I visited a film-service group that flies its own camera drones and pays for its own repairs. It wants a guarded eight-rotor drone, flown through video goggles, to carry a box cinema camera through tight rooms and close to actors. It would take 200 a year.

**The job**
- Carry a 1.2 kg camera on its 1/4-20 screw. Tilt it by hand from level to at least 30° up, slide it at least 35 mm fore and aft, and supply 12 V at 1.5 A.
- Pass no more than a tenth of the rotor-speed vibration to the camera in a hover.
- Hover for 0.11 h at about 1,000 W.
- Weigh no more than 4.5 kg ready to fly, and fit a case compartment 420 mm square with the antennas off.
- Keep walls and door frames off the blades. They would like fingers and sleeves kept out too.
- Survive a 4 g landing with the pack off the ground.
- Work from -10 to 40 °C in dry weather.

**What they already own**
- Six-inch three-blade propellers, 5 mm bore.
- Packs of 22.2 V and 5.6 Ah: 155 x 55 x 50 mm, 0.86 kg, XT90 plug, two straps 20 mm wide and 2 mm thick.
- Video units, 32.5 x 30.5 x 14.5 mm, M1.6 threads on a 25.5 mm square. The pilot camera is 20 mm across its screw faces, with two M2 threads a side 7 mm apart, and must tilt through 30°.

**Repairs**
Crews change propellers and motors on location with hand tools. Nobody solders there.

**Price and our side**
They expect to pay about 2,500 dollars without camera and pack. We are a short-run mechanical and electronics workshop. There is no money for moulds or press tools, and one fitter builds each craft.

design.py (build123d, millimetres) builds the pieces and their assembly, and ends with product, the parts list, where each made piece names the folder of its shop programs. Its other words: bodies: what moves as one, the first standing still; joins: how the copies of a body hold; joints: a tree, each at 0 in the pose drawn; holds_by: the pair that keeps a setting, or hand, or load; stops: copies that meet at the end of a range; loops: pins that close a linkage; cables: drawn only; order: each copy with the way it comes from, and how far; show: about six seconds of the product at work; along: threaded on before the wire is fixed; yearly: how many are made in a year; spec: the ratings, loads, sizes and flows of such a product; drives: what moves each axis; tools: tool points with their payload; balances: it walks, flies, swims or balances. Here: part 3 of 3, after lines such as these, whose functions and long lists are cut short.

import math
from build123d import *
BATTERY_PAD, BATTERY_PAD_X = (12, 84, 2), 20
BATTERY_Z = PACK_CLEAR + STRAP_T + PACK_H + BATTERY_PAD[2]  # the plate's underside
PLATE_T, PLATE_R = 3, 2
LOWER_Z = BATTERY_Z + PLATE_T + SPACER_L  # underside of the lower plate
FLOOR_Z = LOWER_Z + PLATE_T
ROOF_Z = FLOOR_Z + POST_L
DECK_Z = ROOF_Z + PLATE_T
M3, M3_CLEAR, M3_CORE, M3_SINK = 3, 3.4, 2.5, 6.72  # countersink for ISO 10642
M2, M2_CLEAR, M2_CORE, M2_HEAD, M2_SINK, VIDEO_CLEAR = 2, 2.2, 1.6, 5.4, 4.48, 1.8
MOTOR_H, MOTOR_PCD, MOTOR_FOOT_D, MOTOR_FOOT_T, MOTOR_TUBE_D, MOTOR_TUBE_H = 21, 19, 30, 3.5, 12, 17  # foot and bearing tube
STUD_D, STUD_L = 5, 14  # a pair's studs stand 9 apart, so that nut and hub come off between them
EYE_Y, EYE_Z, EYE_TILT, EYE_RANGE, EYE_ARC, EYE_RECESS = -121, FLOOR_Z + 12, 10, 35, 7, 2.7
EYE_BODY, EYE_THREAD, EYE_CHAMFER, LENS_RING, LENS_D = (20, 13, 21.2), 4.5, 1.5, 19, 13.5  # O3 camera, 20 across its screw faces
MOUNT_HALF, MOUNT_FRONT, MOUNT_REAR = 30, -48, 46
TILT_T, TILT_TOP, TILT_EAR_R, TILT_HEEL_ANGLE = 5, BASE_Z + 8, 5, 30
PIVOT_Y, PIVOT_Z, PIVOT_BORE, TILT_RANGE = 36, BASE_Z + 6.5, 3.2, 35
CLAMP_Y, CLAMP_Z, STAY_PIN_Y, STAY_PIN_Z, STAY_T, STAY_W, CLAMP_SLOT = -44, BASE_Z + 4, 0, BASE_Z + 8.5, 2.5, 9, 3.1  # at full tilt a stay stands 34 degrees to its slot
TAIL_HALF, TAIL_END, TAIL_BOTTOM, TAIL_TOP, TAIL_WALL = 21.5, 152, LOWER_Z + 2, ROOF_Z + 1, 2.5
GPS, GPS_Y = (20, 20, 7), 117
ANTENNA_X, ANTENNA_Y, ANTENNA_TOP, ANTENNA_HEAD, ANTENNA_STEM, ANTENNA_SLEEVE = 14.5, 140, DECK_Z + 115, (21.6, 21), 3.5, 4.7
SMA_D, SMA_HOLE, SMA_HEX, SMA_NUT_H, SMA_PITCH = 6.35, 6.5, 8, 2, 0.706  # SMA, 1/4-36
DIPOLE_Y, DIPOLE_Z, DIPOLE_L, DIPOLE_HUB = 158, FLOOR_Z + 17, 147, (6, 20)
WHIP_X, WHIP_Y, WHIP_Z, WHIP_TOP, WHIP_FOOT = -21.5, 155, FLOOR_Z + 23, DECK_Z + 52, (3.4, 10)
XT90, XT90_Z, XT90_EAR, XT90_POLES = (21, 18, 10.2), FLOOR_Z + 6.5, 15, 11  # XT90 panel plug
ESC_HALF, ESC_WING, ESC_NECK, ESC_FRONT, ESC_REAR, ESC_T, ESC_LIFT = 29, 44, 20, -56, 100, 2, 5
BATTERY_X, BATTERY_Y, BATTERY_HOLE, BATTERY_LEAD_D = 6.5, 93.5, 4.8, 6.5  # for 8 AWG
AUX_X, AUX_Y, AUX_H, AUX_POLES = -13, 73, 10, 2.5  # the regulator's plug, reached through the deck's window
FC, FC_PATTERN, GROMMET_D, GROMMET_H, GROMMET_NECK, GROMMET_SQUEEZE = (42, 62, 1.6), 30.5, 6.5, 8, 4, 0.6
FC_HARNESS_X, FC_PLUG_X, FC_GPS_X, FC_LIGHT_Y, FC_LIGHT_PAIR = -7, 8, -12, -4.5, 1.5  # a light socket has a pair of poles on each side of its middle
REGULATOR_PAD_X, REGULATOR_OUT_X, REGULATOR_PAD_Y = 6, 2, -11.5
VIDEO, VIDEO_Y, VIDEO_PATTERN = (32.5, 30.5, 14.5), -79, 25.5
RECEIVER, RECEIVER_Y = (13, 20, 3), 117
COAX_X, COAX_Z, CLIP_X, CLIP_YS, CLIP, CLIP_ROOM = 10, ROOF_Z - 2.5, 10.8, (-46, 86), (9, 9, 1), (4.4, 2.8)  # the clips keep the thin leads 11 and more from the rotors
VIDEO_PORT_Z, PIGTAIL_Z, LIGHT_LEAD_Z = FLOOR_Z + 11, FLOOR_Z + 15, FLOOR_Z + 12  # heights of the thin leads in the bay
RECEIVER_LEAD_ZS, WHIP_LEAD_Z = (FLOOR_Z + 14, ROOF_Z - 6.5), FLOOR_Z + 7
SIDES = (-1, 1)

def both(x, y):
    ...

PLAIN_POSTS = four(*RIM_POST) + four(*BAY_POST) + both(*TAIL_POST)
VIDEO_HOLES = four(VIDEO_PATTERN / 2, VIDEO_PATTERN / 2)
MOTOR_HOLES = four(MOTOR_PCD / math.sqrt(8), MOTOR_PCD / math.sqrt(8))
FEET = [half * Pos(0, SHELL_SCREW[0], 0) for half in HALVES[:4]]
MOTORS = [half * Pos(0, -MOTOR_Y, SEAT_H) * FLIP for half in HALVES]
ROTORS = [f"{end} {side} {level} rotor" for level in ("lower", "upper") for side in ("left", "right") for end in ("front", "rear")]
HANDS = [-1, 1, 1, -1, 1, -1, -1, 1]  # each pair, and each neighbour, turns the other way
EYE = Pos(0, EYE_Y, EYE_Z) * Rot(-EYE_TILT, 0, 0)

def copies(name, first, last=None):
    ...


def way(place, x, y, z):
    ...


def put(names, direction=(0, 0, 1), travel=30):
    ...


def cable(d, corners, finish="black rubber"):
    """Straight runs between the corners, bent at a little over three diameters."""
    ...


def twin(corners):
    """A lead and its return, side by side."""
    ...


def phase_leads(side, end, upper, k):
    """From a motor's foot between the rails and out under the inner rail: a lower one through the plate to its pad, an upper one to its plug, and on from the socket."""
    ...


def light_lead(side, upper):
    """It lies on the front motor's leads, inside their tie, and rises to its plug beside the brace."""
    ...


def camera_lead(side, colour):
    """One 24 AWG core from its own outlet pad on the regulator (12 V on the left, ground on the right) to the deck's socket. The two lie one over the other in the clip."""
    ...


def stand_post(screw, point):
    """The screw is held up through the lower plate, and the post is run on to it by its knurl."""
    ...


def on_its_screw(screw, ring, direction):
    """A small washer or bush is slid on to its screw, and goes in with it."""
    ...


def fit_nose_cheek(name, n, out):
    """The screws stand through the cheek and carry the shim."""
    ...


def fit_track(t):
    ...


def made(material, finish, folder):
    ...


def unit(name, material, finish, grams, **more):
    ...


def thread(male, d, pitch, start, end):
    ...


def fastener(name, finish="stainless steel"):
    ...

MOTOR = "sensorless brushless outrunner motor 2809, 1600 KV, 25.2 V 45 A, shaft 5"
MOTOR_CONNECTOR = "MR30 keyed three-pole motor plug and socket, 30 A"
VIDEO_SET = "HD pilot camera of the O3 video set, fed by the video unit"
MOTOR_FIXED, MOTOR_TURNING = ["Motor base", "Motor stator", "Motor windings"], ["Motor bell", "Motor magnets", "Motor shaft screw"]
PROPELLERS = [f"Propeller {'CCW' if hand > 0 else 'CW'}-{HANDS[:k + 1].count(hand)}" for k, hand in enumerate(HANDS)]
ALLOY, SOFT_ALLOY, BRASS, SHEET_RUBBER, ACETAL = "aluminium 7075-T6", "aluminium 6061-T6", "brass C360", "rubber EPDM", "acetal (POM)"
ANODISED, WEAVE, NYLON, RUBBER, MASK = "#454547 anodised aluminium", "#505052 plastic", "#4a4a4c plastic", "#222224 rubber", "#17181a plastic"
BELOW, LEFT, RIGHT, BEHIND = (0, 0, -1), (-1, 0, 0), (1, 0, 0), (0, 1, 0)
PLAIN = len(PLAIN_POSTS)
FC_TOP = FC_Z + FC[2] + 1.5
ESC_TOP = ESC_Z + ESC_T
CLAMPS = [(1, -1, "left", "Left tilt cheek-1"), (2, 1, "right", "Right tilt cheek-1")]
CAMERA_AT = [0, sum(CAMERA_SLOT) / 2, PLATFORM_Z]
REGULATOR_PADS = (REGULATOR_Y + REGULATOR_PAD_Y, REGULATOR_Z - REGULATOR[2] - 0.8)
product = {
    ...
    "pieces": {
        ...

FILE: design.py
        "Damper sleeve": made(SOFT_ALLOY, "aluminium", "damper_sleeve"),
        "Left tilt cheek": made(ALLOY, ANODISED, "left_tilt_cheek"),
        "Right tilt cheek": made(ALLOY, ANODISED, "right_tilt_cheek"),
        "Side strip": made(ALLOY, ANODISED, "side_strip"),
        "Tilt stay": made(ALLOY, ANODISED, "tilt_stay"),
        "Stay bush": made(BRASS, "brass", "stay_bush"),
        "Camera platform": made(ALLOY, ANODISED, "camera_platform"),
        "Camera pad": made(SHEET_RUBBER, RUBBER, "camera_pad"),
        "Cable guide": made("PA12", "#2e2e30 plastic", "cable_guide"),
        "Tail housing": made("PA12", "#343436 plastic", "tail_housing"),
        "Speed controller": made("FR4", MASK, "speed_controller"),
        "Flight controller": made("FR4", MASK, "flight_controller"),
        "Camera regulator": made("FR4", MASK, "camera_regulator"),
        "Heat sink": made(SOFT_ALLOY, ANODISED, "heat_sink"),
        "Regulator shield": made(SOFT_ALLOY, ANODISED, "regulator_shield"),
        "Motor base": unit(MOTOR, "aluminium 7075", "#2a2a2c anodised aluminium", 7.5, threads=[thread(False, M3, 0.5, (x, y, 0), (x, y, MOTOR_FOOT_T)) for x, y in MOTOR_HOLES]),
        "Motor stator": unit(MOTOR, "silicon steel", "steel", 16),
        "Motor windings": unit(MOTOR, "copper", "copper", 10),
        "Motor bearing": unit(MOTOR, "bearing steel", "steel", 1),
        "Motor bell": unit(MOTOR, "aluminium and steel", "#3c3a40 anodised aluminium", 14, threads=[thread(True, STUD_D, 0.8, (0, 0, MOTOR_H + 5), (0, 0, MOTOR_H + STUD_L))]),
        "Motor magnets": unit(MOTOR, "neodymium", "nickel", 9),
        "Motor shaft screw": unit(MOTOR, "steel", "steel", 0.4),
        "Propeller CCW": unit("propeller 6 x 4.5, three blades, CCW, bore 5", "PC", "#303032 plastic", 5.5),
        "Propeller CW": unit("propeller 6 x 4.5, three blades, CW, bore 5", "PC", "#303032 plastic", 5.5),
        "Pilot camera": unit(VIDEO_SET, "aluminium", "#3a3a3c paint", 7.5, threads=[thread(False, M2, 0.4, (s * EYE_BODY[0] / 2, 0, z), (s * (EYE_BODY[0] / 2 - EYE_THREAD), 0, z)) for s in SIDES for z in (0, -EYE_ARC)]),
        "Pilot lens": unit(VIDEO_SET, "glass", "#55585e glass", 0.8),
        "Video unit": unit("O3 digital video transmitter, 5.8 GHz, 7.4 to 26.4 V 9 W", "aluminium", "#3a3a3c paint", 28, threads=[thread(False, 1.6, 0.35, (x, y, 0), (x, y, 4)) for x, y in VIDEO_HOLES]),
        "Video antenna": unit("5.8 GHz antenna, left-hand circular, SMA plug", "PC and coaxial cable", "#242426 plastic", 8, threads=[thread(False, SMA_D, SMA_PITCH, (0, 0, 0), (0, 0, 6))]),
        "Antenna jack": unit("SMA bulkhead jack on a coaxial pigtail", "brass", "gold", 3, threads=[thread(True, SMA_D, SMA_PITCH, (0, 0, 0), (0, 0, TAIL_WALL + SMA_NUT_H + 5.5))]),
        "Antenna jack nut": unit("SMA panel nut 1/4-36", "brass", "gold", 0.4, threads=[thread(False, SMA_D, SMA_PITCH, (0, 0, 0), (0, 0, SMA_NUT_H))]),
        "Control dipole": unit("900 MHz T dipole antenna", "PVC", "#1e1e20 plastic", 3.5),
        "Control whip": unit("900 MHz whip antenna", "PVC", "#1e1e20 plastic", 1.5),
        "Control receiver": unit("900 MHz diversity radio receiver in sleeve, 5 V 0.5 W", "FR4", "black plastic", 2),
        "Satellite receiver": unit("GNSS receiver module with patch antenna, 5 V 0.2 W", "ceramic and FR4", "#b8a58a plastic", 7),
        "Battery plug": unit("XT90E-M panel plug, battery inlet 25.2 V 90 A", "PA6 and brass", "yellow plastic", 11),
        "Camera power socket": unit("two-pole locking socket on a carrier, 12 V 5 A", "PA6", "white plastic", 1),
        "Motor socket": unit(MOTOR_CONNECTOR, "PA6 and brass", "#2e2e30 plastic", 1.3),
        "Motor plug": unit(MOTOR_CONNECTOR, "PA6 and brass", "#2e2e30 plastic", 1.2),
        "Lead clip": unit("self-adhesive cable clip 9 x 9, for leads to 3 mm", "PA6", "black plastic", 0.15),
        "Damper": unit("silicone gel damper bush 11 x 9 for an 8 mm hole, 35 N/mm", "silicone", RUBBER, 0.6),
        "Grommet": unit("silicone board grommet M3 for a 4 mm hole", "silicone", "#3a7fb5 rubber", 0.2),
        "Lead grommet": unit("oval rubber grommet for a 22 x 11 slot in a 3 mm panel", "rubber EPDM", RUBBER, 0.6),
        "Cable tie": unit("cable tie 2.5 x 100", "PA6", "black plastic", 0.2),
        "Thermal pad": unit("thermal pad 2.5 mm, 6 W/mK", "silicone", "#8a8f99 rubber", 2.5),
        "Standoff": unit("hexagon standoff M3 x 5, female-female, 5.5 across flats, brass", "brass", "brass", 0.88, threads=[thread(False, M3, 0.5, (0, 0, 0), (0, 0, ESC_LIFT))]),
        "Spacer": unit("aluminium round spacer M3 x 3, plain, outside 6", "aluminium", "aluminium", 0.2),
        "Plate screw with thread lock": fastener("ISO7380 M3x10"),
        "Track screw with thread lock": fastener("ISO7380 M3x12"),
        "Rail screw with thread lock": fastener("ISO10642 M3x8"),
        "Cover screw with thread lock": fastener("ISO10642 M3x6", "blackened steel"),
        "Shell screw with thread lock": fastener("ISO7380 M3x6"),
        "Foot screw with thread lock": fastener("ISO7380 M3x6"),
        "Motor screw with thread lock": fastener("ISO7380 M3x6"),
        "Propeller nut": fastener("ISO10511 M5"),
        "Light screw": fastener("TAPPING 2.2x6.5"),
        "Guide screw": fastener("TAPPING 2.2x9.5"),
        "Plug screw": fastener("TAPPING 2.2x9.5"),
        "Pilot camera screw": fastener("ISO4762 M2x8"),
        "Pilot camera washer": fastener("DIN137 M2"),
        "Damper screw": fastener("ISO7380 M3x18"),
        "Damper nut": fastener("ISO10511 M3"),
        "Tilt cheek screw with thread lock": fastener("ISO10642 M2x6"),
        "Wing screw with thread lock": fastener("ISO10642 M2x8"),
        "Pivot screw with thread lock": fastener("ISO7380 M3x10"),  # a nylon patch, since it is slackened to set the tilt
        "Stay screw with thread lock": fastener("ISO7380 M3x6"),

        "Clamp screw": fastener("ISO7380 M3x12"),
        "Clamp nut": fastener("ISO10511 M3"),
        "Housing insert": fastener("INSERT M3x4", "brass"),
        "Housing screw with thread lock": fastener("ISO7380 M3x20"),
        "Stack screw": fastener("ISO10642 M3x30"),
        "Board screw": fastener("ISO7380 M3x16"),
        "Stack nut": fastener("ISO10511 M3"),
        "Controller screw with thread lock": fastener("ISO7380 M3x12"),
        "Video screw with thread lock": fastener("ISO4762 M1.6x6"),
    },
    "bodies": {
        "frame": ["Lower plate-1"],
        **{name: [f"{part}-{k + 1}" for part in MOTOR_TURNING] + [PROPELLERS[k], f"Propeller nut-{k + 1}"] for k, name in enumerate(ROTORS)},
        "platform": ["Camera platform-1", "Camera pad-1", *copies("Side strip", 1, 2), *copies("Wing screw with thread lock", 1, 4),
                     *copies("Pivot screw with thread lock", 1, 2), *copies("Stay bush", 1, 2), *copies("Stay screw with thread lock", 1, 2)],
        **{f"{side} stay": [f"Tilt stay-{n}"] for n, _, side, _ in CLAMPS},
        **{f"{side} clamp": [f"Clamp screw-{n}", f"Clamp nut-{n}"] for n, _, side, _ in CLAMPS},
        "pilot camera": ["Pilot camera-1", "Pilot lens-1", *copies("Camera shim", 1, 2), *copies("Pilot camera screw", 1, 4), *copies("Pilot camera washer", 1, 4)],
    },
    "joins": [
        *[[pad, "Battery plate-1", "glue"] for pad in copies("Battery pad", 1, 2)],
        *[[pad, "Heat sink-1", "glue"] for pad in copies("Thermal pad", 1, 2)],  # they cling by their own tack and are squeezed
        *[[insert, "Tail housing-1", "press"] for insert in copies("Housing insert", 1, 4)],  # knurled and melted in with a hot tip
        ["Camera pad-1", "Camera platform-1", "glue"],
        ["Control receiver-1", "Lower plate-1", "glue"],  # adhesive tape, as under the pads
        ["Satellite receiver-1", "Tail housing-1", "glue"],
        ["Camera power socket-1", "Upper plate-1", "glue"],
        *[[f"Motor socket-{k}", f"Cable guide-{(k + 1) // 2}", "glue"] for k in range(1, 5)],
        *[[clip, "Upper plate-1", "glue"] for clip in copies("Lead clip", 1, 4)],
        ["Control dipole-1", "Tail housing-1", "snap"],
        ["Control whip-1", "Tail housing-1", "glue"],  # silicone
        *[[f"Cable tie-{t}", f"Cross brace-{t}", "tie"] for t in range(1, 5)],
    ],
    "joints": [
        *[{"name": name, "type": "hinge", "on": "frame", "moves": name, "at": list(motor.position), "axis": [0, 0, 1]} for name, motor in zip(ROTORS, MOTORS)],
        # the tilt is held by the two pivot screws and by the clamp screws of both stays; one pair is named
        {"name": "camera tilt", "type": "hinge", "on": "frame", "moves": "platform", "at": [0, PIVOT_Y, PIVOT_Z], "axis": [-1, 0, 0], "range": [0, TILT_RANGE], "holds_by": ["Pivot screw with thread lock-1", "Left tilt cheek-1"]},
        *[{"name": f"{side} stay", "type": "hinge", "on": "platform", "moves": f"{side} stay", "at": [s * MOUNT_HALF, STAY_PIN_Y, STAY_PIN_Z], "axis": [1, 0, 0], "holds_by": [f"Tilt stay-{n}", cheek]} for n, s, side, cheek in CLAMPS],
        *[{"name": f"{side} clamp", "type": "hinge", "on": f"{side} stay", "moves": f"{side} clamp", "at": [s * MOUNT_HALF, CLAMP_Y, CLAMP_Z], "axis": [1, 0, 0], "holds_by": [f"Clamp nut-{n}", cheek]} for n, s, side, cheek in CLAMPS],
        # four M2 screws clamp the camera to the cheeks through wave washers; one pair is named
        {"name": "pilot tilt", "type": "hinge", "on": "frame", "moves": "pilot camera", "at": [0, EYE_Y, EYE_Z], "axis": [-1, 0, 0], "range": [-EYE_TILT, EYE_RANGE - EYE_TILT], "holds_by": ["Pilot camera washer-2", "Left nose cheek-1"]},
    ],
    # each clamp runs along its cheek without turning: the screw in the slot, the nut's flats in the channel
    "loops": [{"type": "slot", "between": ["frame", f"{side} clamp"], "at": [s * x, y, CLAMP_Z], "axis": [1, 0, 0], "along": [0, 1, 0]}
              for _, s, side, _ in CLAMPS for x, y in ((MOUNT_HALF, CLAMP_Y), (MOUNT_HALF - TILT_T, CLAMP_Y + M3 / 2))],
    "stops": [
        {"joint": "camera tilt", "at": 0, "between": ["Side strip-1", "Left tilt cheek-1"]},
        {"joint": "camera tilt", "at": TILT_RANGE, "between": ["Clamp screw-1", "Left tilt cheek-1"]},
        *[{"joint": "pilot tilt", "at": at, "between": ["Pilot camera screw-2", "Left nose cheek-1"]} for at in (-EYE_TILT, EYE_RANGE - EYE_TILT)],
    ],
    "drives": [{"joint": name, "by": [f"Motor stator-{k + 1}", f"Motor bell-{k + 1}"], "rated": 0.12, "peak": 0.27, "speed": 180000} for k, name in enumerate(ROTORS)],
    "tools": [{"on": "Camera platform-1", "at": CAMERA_AT, "payload_kg": 1.2}],
    # Rails:
    #   VBAT 22.2 V (25.2 V full) from the 6S 5.6 Ah pack, which is sold apart with its straps and hangs under the battery plate: XT90 plug, two 8 AWG leads,
    #     four shunts on the speed controller; about 55 A in a hover. From there to the flight controller (12-pole harness) and the camera regulator (XH plug).
    #     Any motor may take its 20 A lasting and 45 A peak, but not all at once: the flight controller reads the shunts, counts the charge, and cuts the
    #     common throttle to hold the sum to the plug's 90 A, or 160 A (2.0 g with the camera) for five seconds.
    #   12 V 0.1 A and 3.3 V 0.2 A, made on the speed controller: gate drivers, channel processors, current amplifier.
    #   12 V 1.5 A, made on the flight controller: the video unit, which so never sees the surges of braking.
    #   5 V 1 A and 3.3 V 0.2 A, made on the flight controller: both receivers; processor, log memory, gyro, barometer; and the light strips, behind a switch
    #     that limits a short to 1.55 A and cuts it off.
    #   12 V 2 A, made on the camera regulator behind a 3 A fuse: the cinema camera's socket on the deck.
    #   The main lead has no fuse, as is usual on such craft: a cut would drop it.
    # Each motor hangs on one channel of the speed controller by three 18 AWG leads (16 A rms each at 20 A); back-EMF stands for the encoder, and the transistors brake it.
    # The board gets its battery leads and motor sockets on the bench, and the lower motors' leads while the bay is open: nothing is soldered once the deck is on.
    # Each pin-out on the flight controller has a JST SH socket of its own size: 12 poles for the speed controller, 6 for the video unit, 5 for the two
    # lights of a side, and 4 for either receiver (5 V, ground, TX, RX on both).
    # The pilot camera hangs on the video unit's coaxial lead. The radio's disarm switch and failsafe stop the drives; the plug isolates them.
    "cables": [
        *[lead for side in SIDES for end in SIDES for upper in (False, True) for k in range(3) for lead in phase_leads(side, end, upper, k)],
        *[strand for side in SIDES for upper in (False, True) for strand in light_lead(side, upper)],
        *[cable(BATTERY_LEAD_D, [(s * BATTERY_X, BATTERY_Y - BATTERY_HOLE, ESC_TOP + BATTERY_LEAD_D / 2), (s * BATTERY_X, 105, ESC_TOP + BATTERY_LEAD_D / 2), (s * XT90_POLES / 2, 126, XT90_Z), (s * XT90_POLES / 2, TAIL_END - XT90[1], XT90_Z)], colour)
          for s, colour in zip(SIDES, ("black rubber", "red rubber"))],
        *[cable(1.6, [(AUX_X + s * AUX_POLES / 2, AUX_Y, ESC_TOP + AUX_H), (AUX_X + s * AUX_POLES / 2, AUX_Y, REGULATOR_PADS[1]), (s * REGULATOR_PAD_X, 83, REGULATOR_PADS[1]), (s * REGULATOR_PAD_X, *REGULATOR_PADS)], colour)
          for s, colour in zip(SIDES, ("black rubber", "red rubber"))],
        *[camera_lead(s, colour) for s, colour in zip(SIDES, ("red rubber", "black rubber"))],
        *twin([(0, ESC_FRONT, ESC_TOP + 1.3), (0, ESC_FRONT - 5, ESC_TOP + 1.3), (0, ESC_FRONT - 5, FC_TOP), (FC_HARNESS_X, -42, FC_TOP), (FC_HARNESS_X, -FC[1] / 2, FC_TOP)]),
        *twin([(FC_PLUG_X, y, z) for y, z in ((VIDEO_Y + VIDEO[1] / 2, VIDEO_PORT_Z), (-59, VIDEO_PORT_Z), (-59, FC_TOP), (-FC[1] / 2, FC_TOP))]),
        *[cable(1.2, [(s * COAX_X, y, z) for y, z in ((VIDEO_Y + VIDEO[1] / 2, VIDEO_PORT_Z), (-59, VIDEO_PORT_Z), (-59, COAX_Z), (91, COAX_Z), (98, PIGTAIL_Z), (131, PIGTAIL_Z))]
                + [(s * ANTENNA_X, ANTENNA_Y, PIGTAIL_Z), (s * ANTENNA_X, ANTENNA_Y, TAIL_TOP - TAIL_WALL - 6)]) for s in SIDES],
        *twin([(0, GPS_Y - GPS[1] / 2, DECK_Z + 1.8), (0, 74, DECK_Z + 1.8), (-2, 62, ROOF_Z - 5), (-8, 50, FC_TOP), (FC_GPS_X, 40, FC_TOP), (FC_GPS_X, FC[1] / 2, FC_TOP)]),
        *twin([(0, RECEIVER_Y - RECEIVER[1] / 2, FLOOR_Z + 1.5), (0, 102.5, FLOOR_Z + 1.5), (0, 102.5, RECEIVER_LEAD_ZS[0]), (2, 80, RECEIVER_LEAD_ZS[0]), (3, 70, RECEIVER_LEAD_ZS[1]), (3, 52, RECEIVER_LEAD_ZS[1]), (0, 40, FC_TOP), (0, FC[1] / 2, FC_TOP)]),
        cable(1.2, [(0, RECEIVER_Y + RECEIVER[1] / 2, FLOOR_Z + 1.5), (0, 132, FLOOR_Z + 1.5), (0, 132, RECEIVER_LEAD_ZS[0]), (0, 144, DIPOLE_Z), (0, DIPOLE_Y - DIPOLE_HUB[0] / 2, DIPOLE_Z)]),
        cable(1.2, [(-4, RECEIVER_Y + RECEIVER[1] / 2, FLOOR_Z + 1.5), (-4, 131, FLOOR_Z + 1.5), (-24, 131, FLOOR_Z + 1.5), (-24, 147, WHIP_LEAD_Z), (WHIP_X, WHIP_Y, WHIP_LEAD_Z), (WHIP_X, WHIP_Y, WHIP_Z + 4 - WHIP_FOOT[1])]),
        {"d": 1.5, "finish": "black rubber", "through": [["pilot camera", list((EYE * Pos(0, EYE_BODY[1] / 2, 0)).position), way(EYE, 0, 1, 0)],
                                                     ["frame", [1.5, -103, EYE_Z + 3.5], [0, 0.6, 0.8]], ["frame", [1.5, -94, EYE_Z + 9], [0, 1, 0]], ["frame", [1.5, VIDEO_Y - 8, FLOOR_Z + VIDEO[2]], [0, 0, -1]]]},  # the arch is its slack
    ],
    "order": [
        put(["Lower plate-1"]), put(copies("Lead grommet", 1, 4), travel=10),
        *[step for k, point in enumerate(PLAIN_POSTS, 1) for step in stand_post(f"Plate screw with thread lock-{k}", point)],
        *fit_track(0), *fit_track(1),
        # the stack screws become studs, which pilot every layer of the stack
        {"group": "battery plate", "steps": [put(["Battery plate-1"]), put(copies("Stack screw", 1, 4), BELOW, 35), put(copies("Spacer", 5, 8))]}, put(["@battery plate"], BELOW, 45),
        put(copies("Board screw", 1, 2), BELOW, 20), put(copies("Standoff", 1, 6)), put(["Speed controller-1"]), put(copies("Spacer", 9, 12)),
        {"group": "sink", "steps": [put(["Heat sink-1"]), put(copies("Thermal pad", 1, 2), BELOW, 10)]}, put(["@sink"]),
        put(copies("Stack nut", 1, 6), travel=15),
        {"group": "controller", "steps": [put(["Flight controller-1"]), put(copies("Grommet", 1, 4), travel=10)]}, put(["@controller"]),
        put(copies("Controller screw with thread lock", 1, 4), travel=15),
        put(["Video unit-1", "Control receiver-1"]), put(copies("Video screw with thread lock", 1, 4), BELOW, 10),
        {"group": "nose", "steps": [put(["Pilot camera-1", "Pilot lens-1"]), *fit_nose_cheek("Left nose cheek", 1, LEFT), *fit_nose_cheek("Right nose cheek", 2, RIGHT)]},
        put(["@nose"], travel=40), put(copies("Plate screw with thread lock", PLAIN + 1, PLAIN + 2), BELOW, 15),
        put(copies("Battery pad", 1, 2), BELOW, 10),
        {"group": "deck", "steps": [
            put(["Upper plate-1"]), put(copies("Cable guide", 1, 2), BELOW), put(copies("Guide screw", 1, 4), travel=15),
            put(["Camera power socket-1"]), put(copies("Lead clip", 1, 4), BELOW, 10),
            {"group": "base", "steps": [put(["Mount base-1"]), put(["Left tilt cheek-1", "Right tilt cheek-1"]), put(copies("Tilt cheek screw with thread lock", 1, 4), BELOW, 12),
                                       put(["Clamp nut-1"], RIGHT, 8), put(["Tilt stay-1"], LEFT, 10), put(["Clamp screw-1"], LEFT, 15), put(["Clamp nut-2"], LEFT, 8), put(["Tilt stay-2"], RIGHT, 10), put(["Clamp screw-2"], RIGHT, 15),
                                       put(copies("Damper", 1, 6), travel=15), put(copies("Damper sleeve", 1, 6), travel=15)]}, put(["@base"]),
            put(copies("Damper screw", 1, 6), BELOW, 20), put(copies("Damper nut", 1, 6), travel=10),
            {"group": "tail", "steps": [
                put(["Tail housing-1"]), put(copies("Housing insert", 1, 4) + ["Satellite receiver-1"], BELOW, 45), put(copies("Antenna jack", 1, 2), BELOW, 40), put(copies("Antenna jack nut", 1, 2), travel=15),
                put(["Control dipole-1"], BEHIND, 10), put(["Control whip-1"], travel=10)]}, put(["@tail"], BEHIND, 50),
            {"group": "regulator", "steps": [put(["Regulator shield-1"]), put(copies("Housing screw with thread lock", 1, 4), BELOW), put(["Camera regulator-1"]), put(copies("Spacer", 1, 4))]}, put(["@regulator"], BELOW)]},
        put(["@deck"], travel=50),
        put(copies("Plate screw with thread lock", PLAIN + 3, 2 * PLAIN + 4), travel=15),
        # plug and sockets have hung on the speed controller's leads until now
        put(["Battery plug-1"], BELOW, 15), put(copies("Plug screw", 1, 2), BEHIND, 15), put(copies("Motor socket", 1, 4), BELOW, 14),
        {"group": "platform", "steps": [put(["Camera platform-1"]), put(copies("Side strip", 1, 2), BELOW, 15), put(copies("Wing screw with thread lock", 1, 4), travel=12), put(["Camera pad-1"], travel=10)]}, put(["@platform"]),
        *[step for n, out in ((1, LEFT), (2, RIGHT)) for step in (put(copies("Pivot screw with thread lock", n), out, 15), *on_its_screw(f"Stay screw with thread lock-{n}", f"Stay bush-{n}", out))],
        *fit_track(2), *fit_track(3), put(copies("Motor plug", 1, 4), travel=15),
        put([f"Shell screw with thread lock-{k}" for k in (1, 3)], LEFT, 10), put([f"Shell screw with thread lock-{k}" for k in (2, 4)], RIGHT, 10),
        put(copies("Video antenna", 1, 2), travel=15),
    ],
    "show": [
        {"move": {"camera tilt": 25, "pilot tilt": 15}, "seconds": 1.5},
        {"move": {name: 360 * hand for name, hand in zip(ROTORS, HANDS)}, "light": True, "seconds": 1},
        {"move": {name: 3240 * hand for name, hand in zip(ROTORS, HANDS)}, "seconds": 3, "steady": True},
        {"move": {"camera tilt": 0, "pilot tilt": 0}, "seconds": 1},
    ],
    "spec": {"grams": 2070, "size": [392, 362, None], "volts": 22.2, "watts": 1000, "run_hours": 0.11, "celsius": [-10, 40],
             # full thrust on each seat; the 1.2 kg camera and the 0.86 kg pack at 4 g; the whole craft, at its limit of 4.5 kg, landing on its four feet at 4 g
             "loads": [*[{"on": f"Motor seat-{k + 1}", "newtons": 22, "way": [0, 0, 1], "at": list(motor.position)} for k, motor in enumerate(MOTORS)],
                       {"on": "Camera platform-1", "newtons": 47, "way": [0, 0, -1], "at": CAMERA_AT},
                       *[{"on": "Battery plate-1", "newtons": 17, "way": [0, 0, -1], "at": [x, 0, BATTERY_Z + PLATE_T]} for x, _ in both(BATTERY_PAD_X, 0)],
                       *[{"on": f"Foot-{k}", "newtons": 44, "way": [0, 0, 1], "at": list((p * Pos(0, 0, LOWER_Z)).position)} for k, p in enumerate(FEET, 1)]]},
}
